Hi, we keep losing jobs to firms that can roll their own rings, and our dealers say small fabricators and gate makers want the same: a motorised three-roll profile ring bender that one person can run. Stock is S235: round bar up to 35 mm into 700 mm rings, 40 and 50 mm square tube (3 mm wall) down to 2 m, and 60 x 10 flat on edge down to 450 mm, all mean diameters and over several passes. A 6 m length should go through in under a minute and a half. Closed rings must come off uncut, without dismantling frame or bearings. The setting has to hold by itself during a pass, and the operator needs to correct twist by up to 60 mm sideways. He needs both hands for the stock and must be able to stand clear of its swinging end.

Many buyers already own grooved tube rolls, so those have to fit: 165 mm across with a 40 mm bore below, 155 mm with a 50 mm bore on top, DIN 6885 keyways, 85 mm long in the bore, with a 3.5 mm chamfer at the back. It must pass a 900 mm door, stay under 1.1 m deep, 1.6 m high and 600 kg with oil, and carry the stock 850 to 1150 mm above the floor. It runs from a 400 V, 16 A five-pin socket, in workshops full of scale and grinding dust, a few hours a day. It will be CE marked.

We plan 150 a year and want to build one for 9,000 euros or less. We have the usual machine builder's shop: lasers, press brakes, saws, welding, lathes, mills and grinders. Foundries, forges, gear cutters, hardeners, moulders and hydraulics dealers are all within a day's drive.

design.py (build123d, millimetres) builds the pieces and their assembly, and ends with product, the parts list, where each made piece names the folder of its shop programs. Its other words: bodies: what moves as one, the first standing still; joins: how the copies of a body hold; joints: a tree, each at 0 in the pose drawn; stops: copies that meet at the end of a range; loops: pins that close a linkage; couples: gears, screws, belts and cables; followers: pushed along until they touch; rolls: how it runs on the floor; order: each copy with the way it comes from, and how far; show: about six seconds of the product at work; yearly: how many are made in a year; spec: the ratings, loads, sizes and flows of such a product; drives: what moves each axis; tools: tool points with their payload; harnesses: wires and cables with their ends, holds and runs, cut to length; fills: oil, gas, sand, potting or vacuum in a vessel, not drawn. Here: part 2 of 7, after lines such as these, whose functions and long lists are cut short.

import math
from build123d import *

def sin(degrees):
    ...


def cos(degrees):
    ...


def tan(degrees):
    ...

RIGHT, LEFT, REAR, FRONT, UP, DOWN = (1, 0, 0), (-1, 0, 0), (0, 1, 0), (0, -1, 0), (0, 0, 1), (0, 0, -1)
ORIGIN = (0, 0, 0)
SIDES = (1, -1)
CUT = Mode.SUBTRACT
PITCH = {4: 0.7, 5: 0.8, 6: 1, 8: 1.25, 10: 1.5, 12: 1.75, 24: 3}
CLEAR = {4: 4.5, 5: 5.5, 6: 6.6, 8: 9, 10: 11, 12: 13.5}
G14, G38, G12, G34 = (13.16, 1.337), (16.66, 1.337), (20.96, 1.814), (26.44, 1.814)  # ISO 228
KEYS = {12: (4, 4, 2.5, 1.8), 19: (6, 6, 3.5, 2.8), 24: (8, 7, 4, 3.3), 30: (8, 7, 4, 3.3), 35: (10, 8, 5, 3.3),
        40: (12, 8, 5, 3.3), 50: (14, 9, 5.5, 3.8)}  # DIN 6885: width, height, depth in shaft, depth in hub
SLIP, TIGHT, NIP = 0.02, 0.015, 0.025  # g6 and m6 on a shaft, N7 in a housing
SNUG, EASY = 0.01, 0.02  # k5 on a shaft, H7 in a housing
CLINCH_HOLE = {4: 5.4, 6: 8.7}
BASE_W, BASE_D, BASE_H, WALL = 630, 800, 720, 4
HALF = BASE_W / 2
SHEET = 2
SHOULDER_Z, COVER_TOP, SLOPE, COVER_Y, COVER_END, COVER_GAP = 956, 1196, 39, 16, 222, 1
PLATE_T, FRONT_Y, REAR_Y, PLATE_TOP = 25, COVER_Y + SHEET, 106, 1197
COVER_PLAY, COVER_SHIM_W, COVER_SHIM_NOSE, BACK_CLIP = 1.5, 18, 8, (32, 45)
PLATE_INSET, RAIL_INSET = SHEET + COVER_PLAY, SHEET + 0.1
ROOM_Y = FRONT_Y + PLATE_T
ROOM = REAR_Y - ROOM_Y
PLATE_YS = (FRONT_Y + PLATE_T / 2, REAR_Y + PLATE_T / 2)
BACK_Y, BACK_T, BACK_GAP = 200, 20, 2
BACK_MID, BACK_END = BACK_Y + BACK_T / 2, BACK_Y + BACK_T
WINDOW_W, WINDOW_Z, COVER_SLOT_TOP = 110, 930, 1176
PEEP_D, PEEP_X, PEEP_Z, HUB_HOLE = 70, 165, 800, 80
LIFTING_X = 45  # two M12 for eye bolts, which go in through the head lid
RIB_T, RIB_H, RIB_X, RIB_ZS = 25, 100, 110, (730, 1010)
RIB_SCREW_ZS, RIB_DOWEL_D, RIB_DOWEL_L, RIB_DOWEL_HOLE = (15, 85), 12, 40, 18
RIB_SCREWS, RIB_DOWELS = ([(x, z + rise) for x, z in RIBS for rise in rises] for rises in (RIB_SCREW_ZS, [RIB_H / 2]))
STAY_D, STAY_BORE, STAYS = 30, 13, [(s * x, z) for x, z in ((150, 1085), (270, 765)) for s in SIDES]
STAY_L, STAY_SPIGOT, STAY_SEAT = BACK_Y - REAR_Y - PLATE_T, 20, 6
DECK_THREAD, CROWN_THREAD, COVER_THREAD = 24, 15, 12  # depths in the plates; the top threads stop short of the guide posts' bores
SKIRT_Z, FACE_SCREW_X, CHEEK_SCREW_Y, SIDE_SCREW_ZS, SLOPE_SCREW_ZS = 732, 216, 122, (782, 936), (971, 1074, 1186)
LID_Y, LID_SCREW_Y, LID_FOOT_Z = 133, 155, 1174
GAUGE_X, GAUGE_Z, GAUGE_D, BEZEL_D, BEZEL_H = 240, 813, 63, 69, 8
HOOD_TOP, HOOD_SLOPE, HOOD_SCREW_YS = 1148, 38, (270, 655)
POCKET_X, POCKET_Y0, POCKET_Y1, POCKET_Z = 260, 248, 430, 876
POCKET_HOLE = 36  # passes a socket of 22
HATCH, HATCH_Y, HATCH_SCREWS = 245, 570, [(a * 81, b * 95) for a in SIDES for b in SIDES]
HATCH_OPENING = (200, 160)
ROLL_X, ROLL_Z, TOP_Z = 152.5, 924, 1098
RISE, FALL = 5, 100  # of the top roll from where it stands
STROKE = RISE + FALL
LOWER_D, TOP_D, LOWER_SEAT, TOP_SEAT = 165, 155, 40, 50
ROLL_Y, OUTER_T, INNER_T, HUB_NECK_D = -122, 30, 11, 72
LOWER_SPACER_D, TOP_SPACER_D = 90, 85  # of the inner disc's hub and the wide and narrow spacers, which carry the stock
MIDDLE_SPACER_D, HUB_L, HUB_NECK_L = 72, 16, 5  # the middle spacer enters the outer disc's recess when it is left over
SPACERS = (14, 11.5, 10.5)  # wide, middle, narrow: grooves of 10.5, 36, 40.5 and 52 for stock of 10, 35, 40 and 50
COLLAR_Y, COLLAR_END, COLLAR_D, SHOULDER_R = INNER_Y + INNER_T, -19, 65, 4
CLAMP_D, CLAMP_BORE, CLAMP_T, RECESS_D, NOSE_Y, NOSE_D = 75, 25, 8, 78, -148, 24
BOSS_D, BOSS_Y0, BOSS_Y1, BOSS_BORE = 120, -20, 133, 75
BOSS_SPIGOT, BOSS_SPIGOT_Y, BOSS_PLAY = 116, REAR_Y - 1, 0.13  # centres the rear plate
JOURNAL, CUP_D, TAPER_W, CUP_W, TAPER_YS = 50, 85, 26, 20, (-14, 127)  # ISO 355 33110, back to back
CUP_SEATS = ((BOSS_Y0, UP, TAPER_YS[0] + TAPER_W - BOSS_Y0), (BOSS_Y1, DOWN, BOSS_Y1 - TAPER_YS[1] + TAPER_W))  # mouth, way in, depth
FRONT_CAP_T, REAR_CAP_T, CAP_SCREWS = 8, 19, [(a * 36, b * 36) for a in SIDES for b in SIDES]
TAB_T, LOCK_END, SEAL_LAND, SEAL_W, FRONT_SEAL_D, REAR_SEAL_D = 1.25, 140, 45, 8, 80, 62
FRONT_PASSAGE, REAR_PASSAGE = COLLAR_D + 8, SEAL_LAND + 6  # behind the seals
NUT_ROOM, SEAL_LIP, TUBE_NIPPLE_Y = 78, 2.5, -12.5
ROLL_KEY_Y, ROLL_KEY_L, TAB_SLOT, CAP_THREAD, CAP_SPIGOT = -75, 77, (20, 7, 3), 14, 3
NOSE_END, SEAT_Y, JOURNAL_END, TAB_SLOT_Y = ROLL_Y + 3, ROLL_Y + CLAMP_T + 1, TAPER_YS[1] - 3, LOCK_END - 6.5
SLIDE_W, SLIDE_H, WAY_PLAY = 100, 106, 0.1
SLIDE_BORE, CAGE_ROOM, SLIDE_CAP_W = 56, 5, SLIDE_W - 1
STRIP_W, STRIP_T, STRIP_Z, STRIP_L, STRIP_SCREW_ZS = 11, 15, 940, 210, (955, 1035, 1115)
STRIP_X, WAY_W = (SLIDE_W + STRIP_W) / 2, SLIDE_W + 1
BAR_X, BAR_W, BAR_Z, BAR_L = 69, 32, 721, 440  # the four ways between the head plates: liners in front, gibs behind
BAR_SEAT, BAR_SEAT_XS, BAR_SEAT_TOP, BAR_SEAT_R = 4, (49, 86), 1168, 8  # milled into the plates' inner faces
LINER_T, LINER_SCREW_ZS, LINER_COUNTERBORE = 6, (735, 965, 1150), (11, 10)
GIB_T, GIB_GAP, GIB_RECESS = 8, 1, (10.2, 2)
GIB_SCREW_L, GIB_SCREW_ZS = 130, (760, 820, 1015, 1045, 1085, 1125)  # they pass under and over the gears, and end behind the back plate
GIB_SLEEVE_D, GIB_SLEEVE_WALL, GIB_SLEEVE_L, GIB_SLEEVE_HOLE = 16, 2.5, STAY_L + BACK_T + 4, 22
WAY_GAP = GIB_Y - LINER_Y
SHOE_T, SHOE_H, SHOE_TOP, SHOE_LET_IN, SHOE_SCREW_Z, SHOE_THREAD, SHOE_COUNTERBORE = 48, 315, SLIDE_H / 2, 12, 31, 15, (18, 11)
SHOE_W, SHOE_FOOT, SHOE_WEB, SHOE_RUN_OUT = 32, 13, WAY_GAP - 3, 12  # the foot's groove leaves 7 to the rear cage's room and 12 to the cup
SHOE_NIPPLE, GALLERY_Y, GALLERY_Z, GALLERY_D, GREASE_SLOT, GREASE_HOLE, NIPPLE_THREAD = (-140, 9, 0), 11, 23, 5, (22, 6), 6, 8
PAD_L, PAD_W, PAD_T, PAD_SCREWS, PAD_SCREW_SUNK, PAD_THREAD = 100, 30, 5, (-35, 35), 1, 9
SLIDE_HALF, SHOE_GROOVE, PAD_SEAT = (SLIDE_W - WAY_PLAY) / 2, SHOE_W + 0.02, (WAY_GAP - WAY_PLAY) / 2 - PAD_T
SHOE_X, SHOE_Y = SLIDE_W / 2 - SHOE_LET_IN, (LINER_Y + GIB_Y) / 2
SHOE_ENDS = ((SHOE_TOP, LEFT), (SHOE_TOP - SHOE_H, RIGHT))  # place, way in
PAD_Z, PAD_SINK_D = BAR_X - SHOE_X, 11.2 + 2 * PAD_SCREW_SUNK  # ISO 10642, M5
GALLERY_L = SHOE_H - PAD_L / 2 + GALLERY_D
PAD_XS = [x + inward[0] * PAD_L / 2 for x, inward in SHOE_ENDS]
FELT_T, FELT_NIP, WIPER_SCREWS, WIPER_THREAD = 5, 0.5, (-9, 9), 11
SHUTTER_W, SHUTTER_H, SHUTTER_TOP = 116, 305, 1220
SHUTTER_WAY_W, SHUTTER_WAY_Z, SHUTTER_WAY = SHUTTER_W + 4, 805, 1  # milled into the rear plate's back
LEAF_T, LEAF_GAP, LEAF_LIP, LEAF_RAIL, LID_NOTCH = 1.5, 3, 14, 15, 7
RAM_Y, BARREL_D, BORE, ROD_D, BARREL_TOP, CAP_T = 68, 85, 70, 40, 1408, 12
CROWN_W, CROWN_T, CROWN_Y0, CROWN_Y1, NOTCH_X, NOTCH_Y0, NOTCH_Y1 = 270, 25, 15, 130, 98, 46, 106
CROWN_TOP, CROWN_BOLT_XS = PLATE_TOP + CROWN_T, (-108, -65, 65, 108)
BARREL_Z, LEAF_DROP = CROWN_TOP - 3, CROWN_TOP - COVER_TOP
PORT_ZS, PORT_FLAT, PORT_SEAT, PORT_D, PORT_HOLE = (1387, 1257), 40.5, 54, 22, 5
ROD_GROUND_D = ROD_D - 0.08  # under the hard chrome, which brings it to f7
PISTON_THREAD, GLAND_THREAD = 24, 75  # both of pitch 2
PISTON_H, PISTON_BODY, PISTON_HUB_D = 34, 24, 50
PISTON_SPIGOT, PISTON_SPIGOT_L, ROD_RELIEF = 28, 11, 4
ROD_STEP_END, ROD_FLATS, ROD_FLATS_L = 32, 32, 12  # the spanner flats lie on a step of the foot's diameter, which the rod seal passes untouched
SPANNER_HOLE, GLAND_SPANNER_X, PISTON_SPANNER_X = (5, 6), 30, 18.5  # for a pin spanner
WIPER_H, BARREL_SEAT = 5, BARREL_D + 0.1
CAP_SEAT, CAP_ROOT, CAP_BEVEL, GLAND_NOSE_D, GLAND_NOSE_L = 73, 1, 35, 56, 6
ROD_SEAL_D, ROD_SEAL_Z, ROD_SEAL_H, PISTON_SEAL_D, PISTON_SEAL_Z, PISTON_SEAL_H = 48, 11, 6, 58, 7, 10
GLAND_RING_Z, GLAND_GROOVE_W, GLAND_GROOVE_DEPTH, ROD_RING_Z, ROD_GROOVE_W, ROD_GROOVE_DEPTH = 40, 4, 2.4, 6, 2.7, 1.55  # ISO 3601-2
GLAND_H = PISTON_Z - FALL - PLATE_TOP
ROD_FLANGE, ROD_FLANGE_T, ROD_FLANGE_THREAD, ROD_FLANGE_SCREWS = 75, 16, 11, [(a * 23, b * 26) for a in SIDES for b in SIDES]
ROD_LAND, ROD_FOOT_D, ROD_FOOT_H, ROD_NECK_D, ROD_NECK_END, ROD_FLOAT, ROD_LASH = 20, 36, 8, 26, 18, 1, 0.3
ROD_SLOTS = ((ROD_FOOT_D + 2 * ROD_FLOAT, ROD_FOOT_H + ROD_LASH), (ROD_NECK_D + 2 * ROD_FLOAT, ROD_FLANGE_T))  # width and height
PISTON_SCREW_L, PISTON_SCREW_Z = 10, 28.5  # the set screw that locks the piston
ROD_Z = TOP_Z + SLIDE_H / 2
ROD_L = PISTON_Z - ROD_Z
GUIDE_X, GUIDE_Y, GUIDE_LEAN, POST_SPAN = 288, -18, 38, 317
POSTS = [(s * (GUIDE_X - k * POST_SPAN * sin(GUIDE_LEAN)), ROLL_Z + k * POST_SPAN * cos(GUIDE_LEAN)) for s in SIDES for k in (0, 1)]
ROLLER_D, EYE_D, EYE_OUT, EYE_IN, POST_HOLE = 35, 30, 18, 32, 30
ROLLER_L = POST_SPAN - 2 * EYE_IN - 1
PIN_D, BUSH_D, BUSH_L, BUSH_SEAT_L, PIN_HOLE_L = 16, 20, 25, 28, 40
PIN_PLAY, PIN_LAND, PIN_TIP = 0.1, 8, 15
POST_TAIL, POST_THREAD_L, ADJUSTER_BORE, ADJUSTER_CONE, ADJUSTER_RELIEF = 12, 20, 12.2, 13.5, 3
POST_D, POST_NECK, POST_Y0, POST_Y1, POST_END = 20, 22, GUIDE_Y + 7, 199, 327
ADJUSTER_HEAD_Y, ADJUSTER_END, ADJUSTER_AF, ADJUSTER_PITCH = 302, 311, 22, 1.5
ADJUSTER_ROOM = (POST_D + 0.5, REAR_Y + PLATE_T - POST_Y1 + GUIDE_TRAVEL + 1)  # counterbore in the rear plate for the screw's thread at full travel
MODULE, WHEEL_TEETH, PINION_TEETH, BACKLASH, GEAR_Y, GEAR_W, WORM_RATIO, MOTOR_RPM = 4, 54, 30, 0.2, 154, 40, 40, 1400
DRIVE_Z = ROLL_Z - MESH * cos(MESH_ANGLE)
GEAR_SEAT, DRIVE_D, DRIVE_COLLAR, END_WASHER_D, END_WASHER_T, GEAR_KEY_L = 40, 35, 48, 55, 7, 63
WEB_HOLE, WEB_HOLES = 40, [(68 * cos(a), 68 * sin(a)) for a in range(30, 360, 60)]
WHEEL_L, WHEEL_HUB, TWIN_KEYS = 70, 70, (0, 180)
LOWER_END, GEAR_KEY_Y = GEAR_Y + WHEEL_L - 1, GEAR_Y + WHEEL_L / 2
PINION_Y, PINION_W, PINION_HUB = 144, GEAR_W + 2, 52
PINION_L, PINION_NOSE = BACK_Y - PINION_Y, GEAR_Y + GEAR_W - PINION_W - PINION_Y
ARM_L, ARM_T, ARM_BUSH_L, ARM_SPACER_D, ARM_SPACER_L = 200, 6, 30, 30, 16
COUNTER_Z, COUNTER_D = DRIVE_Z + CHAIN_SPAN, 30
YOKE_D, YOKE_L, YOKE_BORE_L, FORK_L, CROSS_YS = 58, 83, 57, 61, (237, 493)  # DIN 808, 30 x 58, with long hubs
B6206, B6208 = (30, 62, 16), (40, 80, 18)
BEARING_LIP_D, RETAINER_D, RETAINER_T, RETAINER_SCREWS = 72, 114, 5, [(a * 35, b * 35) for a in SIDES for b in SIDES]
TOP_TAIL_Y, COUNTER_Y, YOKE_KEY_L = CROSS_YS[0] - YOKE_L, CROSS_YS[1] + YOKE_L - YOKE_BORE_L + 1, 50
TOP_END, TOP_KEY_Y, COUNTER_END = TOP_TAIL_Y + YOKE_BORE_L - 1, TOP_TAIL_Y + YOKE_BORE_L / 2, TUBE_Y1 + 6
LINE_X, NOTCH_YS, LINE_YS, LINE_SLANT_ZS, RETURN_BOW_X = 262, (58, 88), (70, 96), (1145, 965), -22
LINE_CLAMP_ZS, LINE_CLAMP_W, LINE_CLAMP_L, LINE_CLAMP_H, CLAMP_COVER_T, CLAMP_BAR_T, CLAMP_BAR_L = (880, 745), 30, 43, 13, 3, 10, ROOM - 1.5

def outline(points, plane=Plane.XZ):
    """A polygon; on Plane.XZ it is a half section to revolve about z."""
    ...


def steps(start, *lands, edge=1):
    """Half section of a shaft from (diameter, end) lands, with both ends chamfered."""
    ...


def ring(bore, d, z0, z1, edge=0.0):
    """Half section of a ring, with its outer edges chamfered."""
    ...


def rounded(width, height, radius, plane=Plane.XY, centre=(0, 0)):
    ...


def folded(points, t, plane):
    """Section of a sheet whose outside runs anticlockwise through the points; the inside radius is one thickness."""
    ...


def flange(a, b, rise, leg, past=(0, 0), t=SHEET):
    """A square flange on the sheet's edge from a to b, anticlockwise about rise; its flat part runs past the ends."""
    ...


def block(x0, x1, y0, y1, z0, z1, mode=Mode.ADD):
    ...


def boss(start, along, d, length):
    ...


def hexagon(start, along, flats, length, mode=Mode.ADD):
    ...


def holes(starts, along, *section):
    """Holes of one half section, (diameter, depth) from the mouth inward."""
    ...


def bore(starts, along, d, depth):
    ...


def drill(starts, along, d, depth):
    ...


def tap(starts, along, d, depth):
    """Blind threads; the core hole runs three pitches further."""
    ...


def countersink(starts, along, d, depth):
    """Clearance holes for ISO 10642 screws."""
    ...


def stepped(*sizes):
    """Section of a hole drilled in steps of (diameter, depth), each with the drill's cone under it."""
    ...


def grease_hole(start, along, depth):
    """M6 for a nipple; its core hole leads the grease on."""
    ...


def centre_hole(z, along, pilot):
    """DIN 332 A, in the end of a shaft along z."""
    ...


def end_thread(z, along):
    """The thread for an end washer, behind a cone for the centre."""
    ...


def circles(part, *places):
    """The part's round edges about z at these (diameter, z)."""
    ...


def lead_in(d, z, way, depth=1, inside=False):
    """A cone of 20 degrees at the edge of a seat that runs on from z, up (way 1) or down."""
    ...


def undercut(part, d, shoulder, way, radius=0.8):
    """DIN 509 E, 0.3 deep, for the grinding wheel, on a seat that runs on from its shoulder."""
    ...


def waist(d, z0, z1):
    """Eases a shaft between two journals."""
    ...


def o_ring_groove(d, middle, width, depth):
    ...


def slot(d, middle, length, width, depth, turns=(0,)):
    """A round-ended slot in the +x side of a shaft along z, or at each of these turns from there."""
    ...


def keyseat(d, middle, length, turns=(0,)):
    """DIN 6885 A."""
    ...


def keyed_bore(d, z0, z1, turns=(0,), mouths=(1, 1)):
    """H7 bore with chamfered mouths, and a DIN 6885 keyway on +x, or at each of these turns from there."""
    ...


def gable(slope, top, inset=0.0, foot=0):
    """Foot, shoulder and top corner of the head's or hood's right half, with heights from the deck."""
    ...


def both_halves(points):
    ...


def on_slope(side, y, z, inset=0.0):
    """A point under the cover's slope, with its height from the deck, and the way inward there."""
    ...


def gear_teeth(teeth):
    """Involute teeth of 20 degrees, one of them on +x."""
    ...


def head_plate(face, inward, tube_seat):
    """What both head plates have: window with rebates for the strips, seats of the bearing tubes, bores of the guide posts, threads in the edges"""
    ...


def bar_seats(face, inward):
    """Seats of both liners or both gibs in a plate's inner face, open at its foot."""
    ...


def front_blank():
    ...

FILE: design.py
def make_front_plate():
    """Ribs and bearing tubes are welded to its open inner face; the liners' seats there are the datum of the slide"""
    with BuildPart() as part:
        add(front_blank())
        face = part.faces().sort_by(Axis.Y)[0]
        chamfer(face.outer_wire().edges().filter_by(lambda edge: abs(edge.center().X) > ROLL_X), SHEET)  # clears the cover's bends
        bar_seats(PLATE_T, FRONT)
        for d, depth in (LINER_COUNTERBORE, (CLEAR[6], PLATE_T)):
            bore([(s * BAR_X, 0, z - BASE_H) for s in SIDES for z in LINER_SCREW_ZS], REAR, d, depth)
        tap([(s * FACE_SCREW_X, 0, SKIRT_Z - BASE_H) for s in SIDES], REAR, 6, COVER_THREAD)
    return part.part


def make_rear_plate():
    """Centred on both bearing tubes, and screwed and dowelled to the ribs once the ways' seats are milled"""
    with BuildPart() as part:
        add(head_plate(PLATE_T, FRONT, BOSS_SPIGOT))
        bar_seats(0, REAR)
        recess = rounded(SHUTTER_WAY_W, 2 * (PLATE_TOP - SHUTTER_WAY_Z), BAR_SEAT_R, Plane.XZ.offset(-PLATE_T), (0, PLATE_TOP - BASE_H))
        extrude(recess, SHUTTER_WAY, dir=FRONT, mode=CUT)
        for places, d in ((RIB_SCREWS, CLEAR[12]), (RIB_DOWELS, RIB_DOWEL_D)):
            bore([(x, 0, z - BASE_H) for x, z in places], REAR, d, PLATE_T)
        bore([(s * BAR_X, 0, z - BASE_H) for s in SIDES for z in GIB_SCREW_ZS], REAR, 10, PLATE_T)
        bore([(x, 0, z - BASE_H) for x, z in STAYS], REAR, 12, PLATE_T)
        bore([(x, PLATE_T, z - BASE_H) for x, z in STAYS], FRONT, STAY_SPIGOT, STAY_SEAT)
        bore([(x, PLATE_T, z - BASE_H) for x, z in POSTS], FRONT, *ADJUSTER_ROOM)
        for s in SIDES:
            tap([(s * (HALF - PLATE_INSET), CHEEK_SCREW_Y - REAR_Y, SKIRT_Z - BASE_H)], (-s, 0, 0), 6, COVER_THREAD)
    return part.part


def make_head_rib():
    """Welded to the front plate beside the slide's way; its milled end carries the rear plate"""
    with BuildPart() as part:
        block(-RIB_T / 2, RIB_T / 2, 0, ROOM, 0, RIB_H)
        tap([(0, ROOM, z) for z in RIB_SCREW_ZS], FRONT, 12, DECK_THREAD)
        bore([(0, ROOM, RIB_H / 2)], FRONT, RIB_DOWEL_D, RIB_DOWEL_HOLE)
    return part.part


def make_clamp_bar():
    """Flat bar on the front plate that carries a clamp of the oil lines"""
    with BuildPart() as part:
        block(-CLAMP_BAR_T, 0, 0, CLAMP_BAR_L, -LINE_CLAMP_W / 2, LINE_CLAMP_W / 2)
        bore([(0, sum(LINE_YS) / 2 - ROOM_Y, 0)], LEFT, 8, CLAMP_BAR_T)
    return part.part


def bearing_seats(middle):
    """Seats of two cups back to back with room for their cages, the bore between them, and the threads for both caps."""
    bore([(0, 0, BOSS_Y0)], UP, middle, BOSS_Y1 - BOSS_Y0)
    for z, along, depth in CUP_SEATS:
        holes([(0, 0, z)], along, (CUP_D + 2, 0), (CUP_D - NIP, 1), (CUP_D - NIP, depth), (0, depth))
        bore([(0, 0, z)], along, BOSS_BORE, depth + CAGE_ROOM)
        tap([(x, y, z) for x, y in CAP_SCREWS], along, 6, CAP_THREAD)


def make_bearing_tube():
    with BuildPart() as part:
        revolve(steps(BOSS_Y0, (BOSS_D - 0.05, BOSS_SPIGOT_Y), (BOSS_SPIGOT - BOSS_PLAY, BOSS_Y1), edge=0.5), Axis.Z)
        bearing_seats(BOSS_BORE)
        grease_hole((-BOSS_D / 2, 0, TUBE_NIPPLE_Y), RIGHT, BOSS_D / 2)  # underneath, outside the cover; the grease passes through both bearings
    return part.part


def back_blank():
    """Its top steps in under the lid's flanges, and its clipped feet pass the hood's rails."""
    step = [on_slope(1, 0, LID_FOOT_Z - 2, inset)[0] for inset in (PLATE_INSET, PLATE_INSET + SHEET)]
    edge = [(HALF - PLATE_INSET - BACK_CLIP[0], BACK_GAP), *gable(SLOPE, COVER_TOP, PLATE_INSET, BACK_GAP + BACK_CLIP[1])[:2],
            *((p.X, p.Z) for p in step), gable(SLOPE, COVER_TOP - SHEET, PLATE_INSET + SHEET)[2]]
    with BuildPart() as part:
        with BuildSketch(Plane.XZ) as sketch:
            Polygon(*both_halves(edge), align=None)
            fillet(sketch.vertices().group_by(Axis.Y)[-1], 4)
            with Locations((0, TOP_Z + RISE - STROKE / 2 - BASE_H)):
                SlotCenterToCenter(STROKE, YOKE_D + 18, rotation=90, mode=CUT)
            with Locations(*[(s * PEEP_X, PEEP_Z - BASE_H) for s in SIDES]):  # to grease the gears
                Circle(PEEP_D / 2, mode=CUT)
            with Locations(*[(s * ROLL_X, ROLL_Z - BASE_H) for s in SIDES]):
                Circle(HUB_HOLE / 2, mode=CUT)
            with Locations((0, DRIVE_Z - BASE_H)):
                Circle(BEARING_LIP_D / 2, mode=CUT)
        extrude(amount=-BACK_T)
    return part.part


def make_back_plate():
    """Shuts the gear room and hangs on its stays, clear of the deck; carries the pinion's bearing, the torque arm, the guide screws and the cover's rear edge"""
    middle = BACK_T / 2
    with BuildPart() as part:
        add(back_blank())
        bore([(s * BAR_X, 0, z - BASE_H) for s in SIDES for z in GIB_SCREW_ZS], REAR, GIB_SLEEVE_HOLE, BACK_T)
        bore([(0, 0, DRIVE_Z - BASE_H)], REAR, B6208[1] + EASY, B6208[2])
        tap([(x, 0, DRIVE_Z + z - BASE_H) for x, z in RETAINER_SCREWS], REAR, 5, COVER_THREAD)
        bore([(-ARM_L, 0, DRIVE_Z - BASE_H)], REAR, 12, BACK_T)
        for d, depth in ((STAY_SPIGOT, STAY_SEAT), (CLEAR[12], BACK_T)):
            bore([(x, 0, z - BASE_H) for x, z in STAYS], REAR, d, depth)
        bore([(x, 0, z - BASE_H) for x, z in POSTS], REAR, POST_D, BACK_T)  # M20 x 1.5
        tap([(s * LIFTING_X, middle, COVER_TOP - SHEET - BASE_H) for s in SIDES], DOWN, 12, DECK_THREAD)
        for s in SIDES:
            tap([(s * (HALF - PLATE_INSET), middle, z - BASE_H) for z in SIDE_SCREW_ZS], (-s, 0, 0), 6, COVER_THREAD)
            for z in SLOPE_SCREW_ZS:
                start, inward = on_slope(s, middle, z, PLATE_INSET + SHEET * (z > LID_FOOT_Z))
                tap([start], inward, 6, COVER_THREAD)
    return part.part


def make_stay():
    """Spaces the back plate from the rear plate; its spigots set the pinion's place between the wheels"""
    spigot, length = STAY_SPIGOT - 0.04, STAY_SEAT - 1
    with BuildPart() as part:
        revolve(steps(-length, (spigot, 0), (STAY_D, STAY_L), (spigot, STAY_L + length)), Axis.Z)
        chamfer(circles(part, (STAY_D, 0), (STAY_D, STAY_L)), 0.5)
        bore([(0, 0, -length)], UP, STAY_BORE, STAY_L + 2 * length)
    return part.part


# ---------------------------------------------------------------- covers

def make_head_cover():
    """The face with four deep flanges, whose seams at the shoulders are welded; it hangs on its screws, clear of the deck."""
    corners = both_halves(gable(SLOPE, COVER_TOP - 2 * SHEET * sin(SLOPE), 2 * SHEET, COVER_GAP))
    relief = SHEET / 2
    seam = SHEET * tan(SLOPE / 2) - 0.1 + relief
    with BuildPart() as part:
        with BuildSketch(Plane.XZ):
            Polygon(*corners, align=None)
            with Locations((0, (WINDOW_Z + COVER_SLOT_TOP) / 2 - BASE_H)):
                Rectangle(WINDOW_W, COVER_SLOT_TOP - WINDOW_Z, mode=CUT)
            with Locations(*[(s * ROLL_X, ROLL_Z - BASE_H) for s in SIDES]):
                Circle(BOSS_D / 2 + 2, mode=CUT)
            with Locations(*[(x, z - BASE_H) for x, z in POSTS]):
                Circle(POST_HOLE / 2, mode=CUT)
            with Locations((GAUGE_X, GAUGE_Z - BASE_H)):
                Circle(BEZEL_D / 2 + 0.75, mode=CUT)
            with Locations(*[(s * FACE_SCREW_X, SKIRT_Z - BASE_H) for s in SIDES]):
                Circle(CLEAR[6] / 2, mode=CUT)
        extrude(amount=-SHEET)
        for k, at_a, at_b in ((0, 1, 0), (1, 0, 1), (3, 1, 0), (4, 0, 1)):  # which end lies at the shoulder
            b, a = (Vector(x, 0, z) for x, z in corners[k:k + 2])
            step = (b - a).normalized() * relief
            flange(a + step * at_a, b - step * at_b, REAR, COVER_END - COVER_Y, (seam * at_a, seam * at_b))
        for point, inward in cover_screws():
            bore([point - Vector(0, COVER_Y, BASE_H)], inward, CLEAR[6], SHEET)
    return part.part


def cover_screws():
    """Each screw in the cover's flanges: its seat, and the way inward."""
    seats = []
    for s in SIDES:
        seats += [(Vector(s * HALF, y, z), Vector(-s, 0, 0)) for y, z in ((CHEEK_SCREW_Y, SKIRT_Z), *((BACK_MID, z) for z in SIDE_SCREW_ZS))]
        for y, z in (*((BACK_MID, z) for z in SLOPE_SCREW_ZS), (LID_SCREW_Y, SLOPE_SCREW_ZS[-1])):
            point, inward = on_slope(s, y, z)
            seats.append((point + Vector(0, 0, BASE_H), inward))
    return seats


def slotted_shim(screw_y):
    """Pushed in from behind, over a started screw, between the cover and a plate's edge; x is rearward. The fitter takes 1, 1.5 or 2 thick."""
    with BuildPart() as part:
        with BuildSketch():
            with Locations((-COVER_SHIM_NOSE, 0)):
                RectangleRounded(COVER_END - 0.5 - screw_y + COVER_SHIM_NOSE, COVER_SHIM_W, 2, align=(Align.MIN, Align.CENTER))
            SlotCenterPoint((-COVER_SHIM_NOSE, 0), (0, 0), CLEAR[6], mode=CUT)
        extrude(amount=COVER_PLAY)
    return part.part


def make_cover_shim():
    """Packs a screw of the cover on the back plate"""
    return slotted_shim(BACK_MID)


def make_cheek_shim():
    """Reaches past the back plate's clipped foot to the cover's screw in the rear plate"""
    return slotted_shim(CHEEK_SCREW_Y)


def make_head_lid():
    """Shuts the head behind the cylinder plate; its flanges lie under the cover."""
    foot = on_slope(1, 0, LID_FOOT_Z, SHEET)[0]
    with BuildPart() as part:
        extrude(folded(both_halves([(foot.X, foot.Z), gable(SLOPE, COVER_TOP, SHEET)[2]]), SHEET, Plane.XZ), COVER_END - LID_Y, dir=REAR)
        bore([(s * LIFTING_X, BACK_MID - LID_Y, COVER_TOP - BASE_H) for s in SIDES], DOWN, CLEAR[12], SHEET)
        extrude(rounded(SHUTTER_WAY_W, 2 * LID_NOTCH, 1, Plane.XY.offset(COVER_TOP - BASE_H)), SHEET, dir=DOWN, mode=CUT)  # shutter and leaf rise through it
        for s in SIDES:
            for y, d in ((LID_SCREW_Y, CLINCH_HOLE[6]), (BACK_MID, CLEAR[6])):
                start, inward = on_slope(s, y - LID_Y, SLOPE_SCREW_ZS[-1], SHEET)
                bore([start], inward, d, SHEET)
    return part.part


def make_hood_shell():
    notch_z = SHOULDER_Z + (HALF - POCKET_X) / tan(HOOD_SLOPE) - BASE_H
    under = (POCKET_X - 5 * cos(HOOD_SLOPE), notch_z - 5 * sin(HOOD_SLOPE))
    notch = [(HALF + 1, POCKET_Z - BASE_H), (HALF + 1, notch_z), (POCKET_X, notch_z), under, (under[0], POCKET_Z - BASE_H)]
    with BuildPart() as part:
        extrude(folded(both_halves(gable(HOOD_SLOPE, HOOD_TOP)), SHEET, Plane.XZ), BASE_D - COVER_END, dir=REAR)
        for s in SIDES:
            extrude(outline([(s * x, z) for x, z in notch], Plane.XZ.offset(COVER_END - POCKET_Y0)), POCKET_Y1 - POCKET_Y0, dir=REAR, mode=CUT)
            bore([(s * HALF, y - COVER_END, SKIRT_Z - BASE_H) for y in HOOD_SCREW_YS], (-s, 0, 0), CLEAR[6], SHEET)
        extrude(rounded(*HATCH_OPENING, 20, Plane.XY.offset(HOOD_TOP - BASE_H), (0, HATCH_Y - COVER_END)), SHEET, dir=DOWN, mode=CUT)
        bore([(x, HATCH_Y + y - COVER_END, HOOD_TOP - BASE_H) for x, y in HATCH_SCREWS], DOWN, CLINCH_HOLE[6], SHEET)
    return part.part


def hood_inside():
    with BuildSketch(Plane.XZ) as sketch:
        Polygon(*both_halves(gable(HOOD_SLOPE, HOOD_TOP - SHEET, SHEET)), align=None)
        fillet(sketch.vertices().filter_by(lambda corner: corner.Y > 0), SHEET)
    return sketch.sketch


def make_hood_end():
    """Welded into the hood's rear end"""
    with BuildPart() as part:
        extrude(hood_inside(), SHEET, dir=FRONT)
    return part.part


def make_right_pocket():
    """Walls of the recess in which a spanner reaches the lower guide screw."""
    length, inner = POCKET_Y1 - POCKET_Y0, POCKET_X - SHEET
    knee = gable(HOOD_SLOPE, HOOD_TOP, SHEET)[1]
    top = knee[1] + (knee[0] - POCKET_X - SHEET) / tan(HOOD_SLOPE)
    with BuildPart() as part:
        walls = folded([(HALF, length + SHEET), (inner, length + SHEET), (inner, -SHEET), (HALF, -SHEET)], SHEET, Plane.XY.offset(POCKET_Z - BASE_H))
        extrude(walls, top + BASE_H - POCKET_Z, dir=UP)
        extrude(hood_inside(), 2 * length, both=True, mode=Mode.INTERSECT)
        bore([(GUIDE_X, 0, ROLL_Z - BASE_H)], FRONT, POCKET_HOLE, SHEET)
    return part.part


def make_left_pocket():
    with BuildPart() as part:
        add(make_right_pocket())
        mirror(about=Plane.YZ, mode=Mode.REPLACE)
    return part.part


def make_pocket_floor():
    with BuildPart() as part:
        with BuildSketch():
            Rectangle(HALF - POCKET_X, POCKET_Y1 - POCKET_Y0 + 2 * SHEET)
        extrude(amount=-SHEET)
    return part.part


def make_hatch():
    with BuildPart() as part:
        with BuildSketch():
            RectangleRounded(HATCH, HATCH, 1)
            with Locations(*HATCH_SCREWS):
                Circle(CLEAR[6] / 2, mode=CUT)
        extrude(amount=SHEET)
    return part.part


# ---------------------------------------------------------------- rolls and shafts

def roll_keyseat(seat):
    """Middle and length of the roll's keyseat, which runs out through the front of the seat and stops short of the fillet."""
    run_out = KEYS[seat][0]
    return ROLL_KEY_Y - run_out / 2, ROLL_KEY_L + run_out


def roll_shaft(seat, tail_y, tail_d, tail_end):
    """M24 nose, keyed roll seat (g6), collar with a wide hardened fillet on each side, two journals (m6), M50 x 1.5 for the lock nut, seal land and keyed tail."""
    neck = NOSE_D - 1.5 * PITCH[NOSE_D]
    with BuildPart() as part:
        revolve(steps(NOSE_Y, (NOSE_D, SEAT_Y), (seat - SLIP, COLLAR_Y), (COLLAR_D, COLLAR_END), (JOURNAL + TIGHT, JOURNAL_END),
                      (JOURNAL - 2.5, TAPER_YS[1]), (JOURNAL, LOCK_END), (SEAL_LAND, tail_y), (tail_d, tail_end), edge=2), Axis.Z)
        revolve(outline([(NOSE_D / 2, NOSE_END), (neck / 2, NOSE_END + (NOSE_D - neck) / 2), (neck / 2, SEAT_Y), (NOSE_D / 2, SEAT_Y)]), Axis.Z, mode=CUT)
        fillet(circles(part, (neck, SEAT_Y)), 1.6)
        chamfer(circles(part, (seat - SLIP, SEAT_Y), (JOURNAL, LOCK_END)), 1)
        lead_in(COLLAR_D, COLLAR_Y, 1, 0.5)
        lead_in(SEAL_LAND, tail_y, -1, 0.5)
        waist(JOURNAL + TIGHT, TAPER_YS[0] + TAPER_W, TAPER_YS[1] - TAPER_W)
        undercut(part, seat - SLIP, COLLAR_Y, -1, SHOULDER_R)
        undercut(part, JOURNAL + TIGHT, COLLAR_END, 1, SHOULDER_R)
        undercut(part, tail_d, tail_y, 1)
        centre_hole(NOSE_Y, UP, 4)
        keyseat(seat, *roll_keyseat(seat))
        slot(JOURNAL, TAB_SLOT_Y, *TAB_SLOT)  # for the tab washer
    return part.part


def make_lower_shaft():
    with BuildPart() as part:
        add(roll_shaft(LOWER_SEAT, GEAR_Y, GEAR_SEAT + SNUG, LOWER_END))
        keyseat(GEAR_SEAT, GEAR_KEY_Y, GEAR_KEY_L, TWIN_KEYS)
        end_thread(LOWER_END, DOWN)
    return part.part


def make_top_shaft():
    with BuildPart() as part:
        add(roll_shaft(TOP_SEAT, TOP_TAIL_Y, COUNTER_D - SLIP, TOP_END))
        keyseat(COUNTER_D, TOP_KEY_Y, YOKE_KEY_L)
        centre_hole(TOP_END, DOWN, 4)
    return part.part


def make_shoulder_ring():
    """Bridges the shaft's fillet, so that the front cone has a flat shoulder"""
    inside = JOURNAL + 0.1
    with BuildPart() as part:
        revolve(ring(inside, COLLAR_D, 0, TAPER_YS[0] - COLLAR_END, 0.3), Axis.Z)
        chamfer(circles(part, (inside, 0)), SHOULDER_R - 0.5)
    return part.part


def roll_disc(d, seat, t):
    with BuildPart() as part:
        revolve(ring(seat, d, 0, t, 0.5), Axis.Z)
        keyed_bore(seat, 0, t)
    return part.part


def inner_disc(d, seat, hub):
    """Driven through its hub. It goes on first, either way round: both wide chamfers clear the shaft's fillet. A square tube's round corner spans the neck."""
    length, mouth = INNER_T + HUB_L, SHOULDER_R - 0.5
    with BuildPart() as part:
        revolve(ring(seat, d, 0, INNER_T, 1.5), Axis.Z)
        revolve(ring(seat, hub, 0, length, 0.5), Axis.Z)
        revolve(ring(HUB_NECK_D, hub, INNER_T, INNER_T + HUB_NECK_L), Axis.Z, mode=CUT)
        fillet(circles(part, (HUB_NECK_D, INNER_T), (HUB_NECK_D, INNER_T + HUB_NECK_L)), 0.5)
        keyed_bore(seat, 0, length, mouths=(mouth, mouth))
    return part.part


def outer_disc(d, seat):
    """The recess takes the clamp washer."""
    with BuildPart() as part:
        revolve(ring(seat, d, 0, OUTER_T), Axis.Z)
        fillet(circles(part, (d, 0)), 3)
        chamfer(circles(part, (d, OUTER_T)), 0.5)
        holes([ORIGIN], UP, (RECESS_D + 1, 0), (RECESS_D, 0.5), (RECESS_D, CLAMP_T), (0, CLAMP_T))
        fillet(circles(part, (RECESS_D, CLAMP_T)), 0.8)
        keyed_bore(seat, CLAMP_T, OUTER_T)
    return part.part


def make_lower_outer_disc():
    """Its rim is knurled to grip the stock; the knurl is drawn plain"""
    return outer_disc(LOWER_D, LOWER_SEAT)


def make_top_outer_disc():
    return outer_disc(TOP_D, TOP_SEAT)


def make_lower_inner_disc():
    """Its rim is knurled to grip the stock; the knurl is drawn plain"""
    return inner_disc(LOWER_D, LOWER_SEAT, LOWER_SPACER_D)


def make_top_inner_disc():
    return inner_disc(TOP_D, TOP_SEAT, TOP_SPACER_D)


def make_lower_wide_spacer():
    return roll_disc(LOWER_SPACER_D, LOWER_SEAT, SPACERS[0])


def make_lower_middle_spacer():
    return roll_disc(MIDDLE_SPACER_D, LOWER_SEAT, SPACERS[1])


def make_lower_narrow_spacer():
    return roll_disc(LOWER_SPACER_D, LOWER_SEAT, SPACERS[2])


def make_top_wide_spacer():
    return roll_disc(TOP_SPACER_D, TOP_SEAT, SPACERS[0])

def make_top_middle_spacer():
    return roll_disc(MIDDLE_SPACER_D, TOP_SEAT, SPACERS[1])


def make_top_narrow_spacer():
    return roll_disc(TOP_SPACER_D, TOP_SEAT, SPACERS[2])


def make_clamp_washer():
    with BuildPart() as part:
        revolve(ring(CLAMP_BORE, CLAMP_D, 0, CLAMP_T, 1), Axis.Z)
    return part.part


def bearing_cap(square, t, seal_d, passage, spigot=CAP_SPIGOT, over_nut=False, width=SLIDE_CAP_W):
    """Outer face at z = 0, a seat for the lip seal, and a spigot in the cup's bore; a rear cap is hollow over the lock nut"""
    with BuildPart() as part:
        if square:
            extrude(rounded(SLIDE_H, width, 1), t, dir=UP)
        else:
            revolve(steps(0, (BOSS_D, t), edge=0.5), Axis.Z)
        boss((0, 0, t), UP, CUP_D - 0.08, spigot)
        chamfer(circles(part, (CUP_D - 0.08, t + spigot)), 0.5)
        holes([ORIGIN], UP, (seal_d + 1, 0), (seal_d, 1), (seal_d, SEAL_W), (passage, SEAL_W), (passage, t + spigot), (0, t + spigot))
        if over_nut:
            bore([(0, 0, SEAL_W + SEAL_LIP)], UP, NUT_ROOM, t)
        countersink([(x, y, 0) for x, y in CAP_SCREWS], UP, 6, t)
    return part.part


def make_front_cap():
    return bearing_cap(False, FRONT_CAP_T, FRONT_SEAL_D, FRONT_PASSAGE)


def make_rear_cap():
    return bearing_cap(False, REAR_CAP_T, REAR_SEAL_D, REAR_PASSAGE, over_nut=True)


def make_slide_front_cap():
    return bearing_cap(True, FRONT_CAP_T, FRONT_SEAL_D, FRONT_PASSAGE)


def make_slide_rear_cap():
    """A rebate on each side makes, with the shutter, the groove in which the leaf runs"""
    t = REAR_CAP_T - SHEET
    with BuildPart() as part:
        add(bearing_cap(True, t, REAR_SEAL_D, REAR_PASSAGE, CAP_SPIGOT + SHEET, over_nut=True, width=SHUTTER_W))
        for s in SIDES:
            block(-SLIDE_H / 2, SLIDE_H / 2, s * SLIDE_CAP_W / 2, s * SHUTTER_W / 2, t - LEAF_GAP, t, CUT)
    return part.part


# ---------------------------------------------------------------- slide and cylinder

def make_slide():
    """Bearing block of the top shaft: x is up, z runs along the shaft."""
    with BuildPart() as part:
        block(-SLIDE_H / 2, SLIDE_H / 2, -SLIDE_HALF, SLIDE_HALF, BOSS_Y0, BOSS_Y1)
        bearing_seats(SLIDE_BORE)
        for s in SIDES:  # grooves and threads for the shoes
            block(-SLIDE_H / 2, SLIDE_H / 2, s * SHOE_X, s * SLIDE_HALF, SHOE_Y - SHOE_GROOVE / 2, SHOE_Y + SHOE_GROOVE / 2, CUT)
            tap([(k * SHOE_SCREW_Z, s * SHOE_X, SHOE_Y) for k in SIDES], (0, -s, 0), 10, SHOE_THREAD)
        tap([(SLIDE_H / 2, x, RAM_Y + y) for y, x in ROD_FLANGE_SCREWS], LEFT, 8, ROD_FLANGE_THREAD)
        grease_hole((-SLIDE_H / 2, 0, SHOE_Y), RIGHT, SLIDE_H / 2)
    return part.part


def make_slide_shoe():
    """Its foot lies in the slide's groove and takes the tilt of the overhung roll to four pads, which one gallery greases; x is up, z outward"""
    with BuildPart() as part:
        block(SHOE_TOP - SHOE_H, SHOE_TOP, -SHOE_W / 2, SHOE_W / 2, 0, SHOE_FOOT)
        with BuildSketch(Plane.XY.offset(SHOE_FOOT)):
            with Locations((SHOE_TOP - SHOE_H / 2, 0)):
                Rectangle(SHOE_H, SHOE_WEB)
            with Locations(*[(x, s * (PAD_SEAT + SHOE_RUN_OUT)) for x in PAD_XS for s in SIDES]):
                SlotCenterToCenter(PAD_L + 2, 2 * SHOE_RUN_OUT, mode=CUT)
        extrude(amount=SHOE_T - SHOE_FOOT)
        for s in SIDES:
            tap([(x + step, s * PAD_SEAT, PAD_Z) for x in PAD_XS for step in PAD_SCREWS], (0, -s, 0), 5, PAD_THREAD)
        for d, depth in (SHOE_COUNTERBORE, (CLEAR[10], SHOE_T)):
            bore([(k * SHOE_SCREW_Z, 0, SHOE_T) for k in SIDES], DOWN, d, depth)
        grease_hole((SHOE_TOP, GALLERY_Y, GALLERY_Z), LEFT, GALLERY_L)
        grease_hole(SHOE_NIPPLE, UP, GALLERY_Z + GALLERY_D)
        bore([(x, -SHOE_WEB / 2, GALLERY_Z) for x in PAD_XS], REAR, GALLERY_D - 1, SHOE_WEB)
        for x, inward in SHOE_ENDS:
            tap([(x, 0, SHOE_T / 2 + z) for z in WIPER_SCREWS], inward, 5, WIPER_THREAD)
    return part.part


def make_wear_pad():
    """Slides on a liner or gib, with grease in its slot; its screws lie under the face by what may wear off"""
    with BuildPart() as part:
        with BuildSketch():
            RectangleRounded(PAD_W, PAD_L, 2)
            SlotOverall(*GREASE_SLOT, mode=CUT)
        extrude(amount=PAD_T)
        holes([(0, y, PAD_T) for y in PAD_SCREWS], DOWN, (PAD_SINK_D, 0), (0, PAD_SINK_D / 2))
        bore([(0, y, 0) for y in PAD_SCREWS], UP, CLEAR[5], PAD_T)
    return part.part


def make_way_liner():
    """Hardened and ground; screwed to its machined seat on the front plate; x is up, and the pads run on z = 0"""
    with BuildPart() as part:
        block(0, BAR_L, -BAR_W / 2, BAR_W / 2, -LINER_T, 0)
        bore([(z - BAR_Z, 0, 0) for z in LINER_SCREW_ZS], DOWN, 6, LINER_T)
    return part.part


def make_way_gib():
    """Hardened and ground; it hangs on the tips of its screws, which set the slide's play all along the stroke; x is up, and the pads run on z = 0"""
    with BuildPart() as part:
        block(0, BAR_L, -BAR_W / 2, BAR_W / 2, -GIB_T, 0)
        bore([(z - BAR_Z, 0, -GIB_T) for z in GIB_SCREW_ZS], UP, *GIB_RECESS)
    return part.part


def make_gib_sleeve():
    """Carries a gib screw's lock nut out through the back plate, where it is reached with the hood off"""
    with BuildPart() as part:
        revolve(ring(GIB_SLEEVE_D - 2 * GIB_SLEEVE_WALL, GIB_SLEEVE_D, 0, GIB_SLEEVE_L), Axis.Z)
    return part.part


def shoe_end(width, t):
    with BuildPart() as part:
        with BuildSketch():
            RectangleRounded(SHOE_T, width, 1)
            with Locations(*[(x, 0) for x in WIPER_SCREWS]):
                Circle(CLEAR[5] / 2, mode=CUT)
        extrude(amount=t)
    return part.part


def make_way_wiper():
    """Felt on each end of a shoe that sweeps the scale off liner and gib"""
    return shoe_end(WAY_GAP + 2 * FELT_NIP, FELT_T)


def make_wiper_keeper():
    """Holds the felt on the shoe"""
    return shoe_end(SHOE_WEB, SHEET)


def make_slide_shutter():
    """Clamped under the slide's rear cap, it keeps fingers in the window from the gears; x is up"""
    with BuildPart() as part:
        with BuildSketch():
            with Locations((SHUTTER_TOP - TOP_Z - SHUTTER_H / 2, 0)):
                RectangleRounded(SHUTTER_H, SHUTTER_W, 5)
            Circle(CUP_D / 2 + 0.25, mode=CUT)
            with Locations(*CAP_SCREWS):
                Circle(CLEAR[6] / 2, mode=CUT)
        extrude(amount=SHEET)
    return part.part


def make_shutter_leaf():
    """Captive between the shutter and the slide's rear cap, it sinks with the slide until its lip lies on the head lid, and then shuts the window above the shutter"""
    top, opening = CROWN_TOP + LEAF_T - ROD_Z, SLIDE_H + STROKE + 2
    with BuildPart() as part:
        extrude(folded([(LEAF_LIP, top), (0, top), (0, -opening - LEAF_RAIL)], LEAF_T, Plane.YZ), SHUTTER_W / 2, both=True)
        block(-WAY_W / 2, WAY_W / 2, 0, LEAF_T, -opening, 0, CUT)
    return part.part


def make_guide_strip():
    """Lies in a rebate of a head plate; the slide runs on its edge."""
    with BuildPart() as part:
        block(0, STRIP_L, -STRIP_W / 2, STRIP_W / 2, -STRIP_T, 0)
        countersink([(z - STRIP_Z, 0, 0) for z in STRIP_SCREW_ZS], DOWN, 4, STRIP_T)
    return part.part


def make_rod_flange():
    """A T-slot, open toward +x, that lifts the slide by the rod's foot and leaves it free sideways"""
    with BuildPart() as part:
        extrude(rounded(ROD_FLANGE, ROD_FLANGE, 3), ROD_FLANGE_T, dir=UP)
        for width, height in ROD_SLOTS:
            with BuildSketch():
                SlotCenterPoint((ROD_FLANGE / 2, 0), (0, 0), width)
            extrude(amount=height, mode=CUT)
        countersink([(x, y, ROD_FLANGE_T) for x, y in ROD_FLANGE_SCREWS], DOWN, 8, ROD_FLANGE_T)
    return part.part


def make_cylinder_plate():
    """Closes the window of both head plates; the oil lines pass down through the notch."""
    with BuildPart() as part:
        with BuildSketch():
            with Locations((0, (CROWN_Y0 + CROWN_Y1) / 2 - RAM_Y)):
                RectangleRounded(CROWN_W, CROWN_Y1 - CROWN_Y0, 2)
            with Locations((CROWN_W / 2, (NOTCH_Y0 + NOTCH_Y1) / 2 - RAM_Y)):
                RectangleRounded(CROWN_W - 2 * NOTCH_X, NOTCH_Y1 - NOTCH_Y0, 8, mode=CUT)
        extrude(amount=CROWN_T)
        bore([ORIGIN], UP, GLAND_THREAD, CROWN_T)
        bore([(0, 0, CROWN_T)], DOWN, BARREL_SEAT, CROWN_TOP - BARREL_Z)
        bore([(x, y - RAM_Y, 0) for x in CROWN_BOLT_XS for y in PLATE_YS], UP, CLEAR[10], CROWN_T)
    return part.part


def make_cylinder_barrel():
    length = BARREL_TOP - BARREL_Z
    with BuildPart() as part:
        revolve(outline([(BORE / 2 + 1, 0), (BARREL_D / 2, 0), (BARREL_D / 2, length - 1), (BARREL_D / 2 - 1, length), (BORE / 2, length), (BORE / 2, 3)]), Axis.Z)
        bore([(0, 0, length)], DOWN, CAP_SEAT, CAP_T)
        flat = BARREL_D / 2 - PORT_FLAT
        holes([(BARREL_D / 2, 0, z - BARREL_Z) for z in PORT_ZS], LEFT, (PORT_D, 0), (PORT_D, flat), (PORT_HOLE, flat), (PORT_HOLE, 10), (0, 10))
    return part.part


def make_cylinder_cap():
    """Lies on a shoulder in the barrel, which backs a weld through its whole thickness; the bevel is drawn unfilled"""
    radius = (CAP_SEAT - 0.1) / 2
    with BuildPart() as part:
        revolve(outline([(0, -CAP_T), (radius, -CAP_T), (radius, CAP_ROOT - CAP_T), (radius - (CAP_T - CAP_ROOT) * tan(CAP_BEVEL), 0), (0, 0)]), Axis.Z)
    return part.part


def make_port_boss():
    with BuildPart() as part:
        revolve(ring(G14[0], PORT_D - 0.1, 0, PORT_SEAT - PORT_FLAT, 0.5), Axis.Z)
    return part.part


def make_gland():
    """Screwed into the cylinder plate from below; grooves for wiper, rod seal and O-ring"""
    spigot, shoulder = BORE - 0.05, GLAND_H - GLAND_NOSE_L
    with BuildPart() as part:
        for d, end in ((GLAND_THREAD, BARREL_Z - PLATE_TOP), (spigot, shoulder), (GLAND_NOSE_D, GLAND_H)):
            revolve(ring(ROD_D, d, 0, end), Axis.Z)
        lead_in(spigot, shoulder, -1)
        bore([ORIGIN], UP, ROD_SEAL_D, WIPER_H)
        chamfer(circles(part, (GLAND_THREAD, 0)), 1.5)
        chamfer(circles(part, (ROD_D, GLAND_H), (GLAND_NOSE_D, GLAND_H), (ROD_SEAL_D, 0)), 0.5)
        revolve(ring(ROD_D, ROD_SEAL_D, ROD_SEAL_Z, ROD_SEAL_Z + ROD_SEAL_H + 0.3), Axis.Z, mode=CUT)
        o_ring_groove(BORE, GLAND_RING_Z, GLAND_GROOVE_W, GLAND_GROOVE_DEPTH)
        drill([(s * GLAND_SPANNER_X, 0, 0) for s in SIDES], UP, *SPANNER_HOLE)
    return part.part


def make_piston():
    """Screwed on the rod, centred on its spigot over an O-ring, and locked by a set screw in the hub, which stops it short of the upper port"""
    with BuildPart() as part:
        revolve(ring(PISTON_THREAD, BORE - 0.1, 0, PISTON_BODY, 2), Axis.Z)
        revolve(ring(PISTON_THREAD, PISTON_HUB_D, 0, PISTON_H, 0.5), Axis.Z)
        revolve(ring(PISTON_SEAL_D, BORE, PISTON_SEAL_Z, PISTON_SEAL_Z + PISTON_SEAL_H), Axis.Z, mode=CUT)
        bore([ORIGIN], UP, PISTON_SPIGOT, PISTON_SPIGOT_L + 2)
        lead_in(PISTON_SPIGOT, 0, 1, 0.8, inside=True)
        chamfer(circles(part, (PISTON_THREAD, PISTON_H)), 0.3)
        drill([(s * PISTON_SPANNER_X, 0, PISTON_H) for s in SIDES], DOWN, *SPANNER_HOLE)
        bore([(0, 0, PISTON_SCREW_Z)], FRONT, 5, PISTON_HUB_D / 2)
    return part.part


def make_piston_rod():
    """Hard chromed. Its foot pushes on the slide with a small land, on which it rocks and shifts, so that the ways alone take the roll's tilt"""
    end = ROD_L + PISTON_H - 1
    with BuildPart() as part:
        revolve(steps(0, (ROD_FOOT_D, ROD_FOOT_H), (ROD_NECK_D, ROD_NECK_END), (ROD_FOOT_D, ROD_STEP_END), (ROD_GROUND_D, ROD_L),
                      (PISTON_SPIGOT - 0.03, ROD_L + PISTON_SPIGOT_L), (PISTON_THREAD - 3, ROD_L + PISTON_SPIGOT_L + ROD_RELIEF), (PISTON_THREAD, end), edge=1.5), Axis.Z)
        revolve(outline([(ROD_LAND / 2, 0), (ROD_D / 2, 0), (ROD_D / 2, 1)]), Axis.Z, mode=CUT)
        o_ring_groove(PISTON_SPIGOT, ROD_L + ROD_RING_Z, ROD_GROOVE_W, ROD_GROOVE_DEPTH)
        chamfer(circles(part, (ROD_GROUND_D, ROD_L), (PISTON_SPIGOT - 0.03, ROD_L + PISTON_SPIGOT_L)), 0.5)
        lead_in(ROD_GROUND_D, ROD_STEP_END, 1, (ROD_GROUND_D - ROD_FOOT_D) / 2)
        centre_hole(0, UP, 2.5)
        centre_hole(end, DOWN, 2.5)
        for s in SIDES:  # spanner flats
            block(s * ROD_FLATS / 2, s * ROD_D, -ROD_D, ROD_D, ROD_NECK_END, ROD_NECK_END + ROD_FLATS_L, CUT)
    return part.part


# ---------------------------------------------------------------- side guides

def make_guide_roller():
    with BuildPart() as part:
        revolve(steps(0, (ROLLER_D, ROLLER_L)), Axis.Z)
        for z, along in ((0, UP), (ROLLER_L, DOWN)):
            holes([(0, 0, z)], along, (BUSH_D + 1, 0), (BUSH_D, 0.5), (BUSH_D, BUSH_SEAT_L - 1), (BUSH_D - 0.4, BUSH_SEAT_L - 1), *stepped((BUSH_D - 0.4, BUSH_SEAT_L))[1:])
    return part.part


def make_guide_eye():
    """The post is welded into its side. Its pin is greased through the middle, and carries the roller on a short land, so that one post may lead the other."""
    land = (PIN_D - PIN_PLAY) / 2
    with BuildPart() as part:
        revolve(steps(-EYE_OUT, (EYE_D, EYE_IN), (2 * land, EYE_IN + BUSH_L)), Axis.Z)
        revolve(outline([(land, EYE_IN + PIN_LAND), (land, EYE_IN + BUSH_L), (PIN_TIP / 2, EYE_IN + BUSH_L)]), Axis.Z, mode=CUT)
        chamfer(circles(part, (EYE_D, EYE_IN)), 0.5)
        holes([(0, 0, EYE_IN + BUSH_L)], DOWN, *stepped((GREASE_HOLE, PIN_HOLE_L), (6 - PITCH[6], EYE_OUT + EYE_IN + BUSH_L)))
        bore([(0, 0, -EYE_OUT)], UP, 6, NIPPLE_THREAD)
        bore([(POST_Y0 - GUIDE_Y, 0, 0)], RIGHT, POST_NECK, EYE_D)
    return part.part


def make_guide_post():
    """Slides in both head plates; its tail runs through the hollow guide screw to a nut, which is drawn eased and is tightened to lock the screw."""
    with BuildPart() as part:
        revolve(steps(POST_Y0, (POST_NECK - 0.05, FRONT_Y), (POST_D - 0.08, POST_Y1), (POST_TAIL, POST_END)), Axis.Z)
        chamfer(circles(part, (POST_D - 0.08, POST_Y1)), 0.5)
        centre_hole(POST_END, DOWN, 2)
    return part.part


def make_guide_screw():
    """M20 x 1.5 in the back plate."""
    with BuildPart() as part:
        hexagon((0, 0, ADJUSTER_HEAD_Y), UP, ADJUSTER_AF, ADJUSTER_END - ADJUSTER_HEAD_Y)
        revolve(ring(0, 26, ADJUSTER_HEAD_Y, ADJUSTER_END, 2), Axis.Z, mode=Mode.INTERSECT)
        revolve(outline([(0, POST_Y1), (POST_D / 2 - 1, POST_Y1), (POST_D / 2, POST_Y1 + 1), (POST_D / 2, ADJUSTER_HEAD_Y - ADJUSTER_RELIEF),
                         (POST_D / 2 - 1.2, ADJUSTER_HEAD_Y - ADJUSTER_RELIEF), (POST_D / 2 - 1.2, ADJUSTER_HEAD_Y), (0, ADJUSTER_HEAD_Y)]), Axis.Z)
        bore([(0, 0, POST_Y1)], UP, ADJUSTER_BORE, ADJUSTER_END - POST_Y1)
        holes([(0, 0, POST_Y1)], UP, (ADJUSTER_CONE, 0), (0, ADJUSTER_CONE / 2 / tan(30)))
    return part.part


# ---------------------------------------------------------------- roll drive

def make_gear_wheel():
    """Its long hub is drawn tight onto two keys, and reaches through the back plate."""
    with BuildPart() as part:
        extrude(gear_teeth(WHEEL_TEETH), GEAR_W, dir=UP)
        revolve(steps(0, (WHEEL_HUB, WHEEL_L)), Axis.Z)
        fillet(circles(part, (WHEEL_HUB, GEAR_W)), 2)
        bore([(x, y, 0) for x, y in WEB_HOLES], UP, WEB_HOLE, GEAR_W)
        keyed_bore(GEAR_SEAT, 0, WHEEL_L, TWIN_KEYS, (0.5, 1))
    return part.part


def make_pinion():
    """Drawn tight onto two keys; its hub holds the inner ring of the front bearing."""
    with BuildPart() as part:
        extrude(Pos(Z=PINION_NOSE) * gear_teeth(PINION_TEETH), PINION_W, dir=UP)
        revolve(steps(0, (PINION_HUB, PINION_L), edge=0.5), Axis.Z)
        fillet(circles(part, (PINION_HUB, PINION_NOSE), (PINION_HUB, PINION_NOSE + PINION_W)), 2)
        keyed_bore(DRIVE_D, 0, PINION_L, TWIN_KEYS)
    return part.part


def make_bearing_retainer():
    """Holds the outer ring of the pinion's bearing against the lip in the back plate."""
    with BuildPart() as part:
        revolve(ring(BEARING_LIP_D, RETAINER_D, 0, RETAINER_T), Axis.Z)
        countersink([(x, y, RETAINER_T) for x, y in RETAINER_SCREWS], DOWN, 5, RETAINER_T)
    return part.part


def make_end_washer():
    with BuildPart() as part:
        revolve(steps(0, (END_WASHER_D, END_WASHER_T), edge=0.5), Axis.Z)
        countersink([(0, 0, END_WASHER_T)], DOWN, 10, END_WASHER_T)
    return part.part
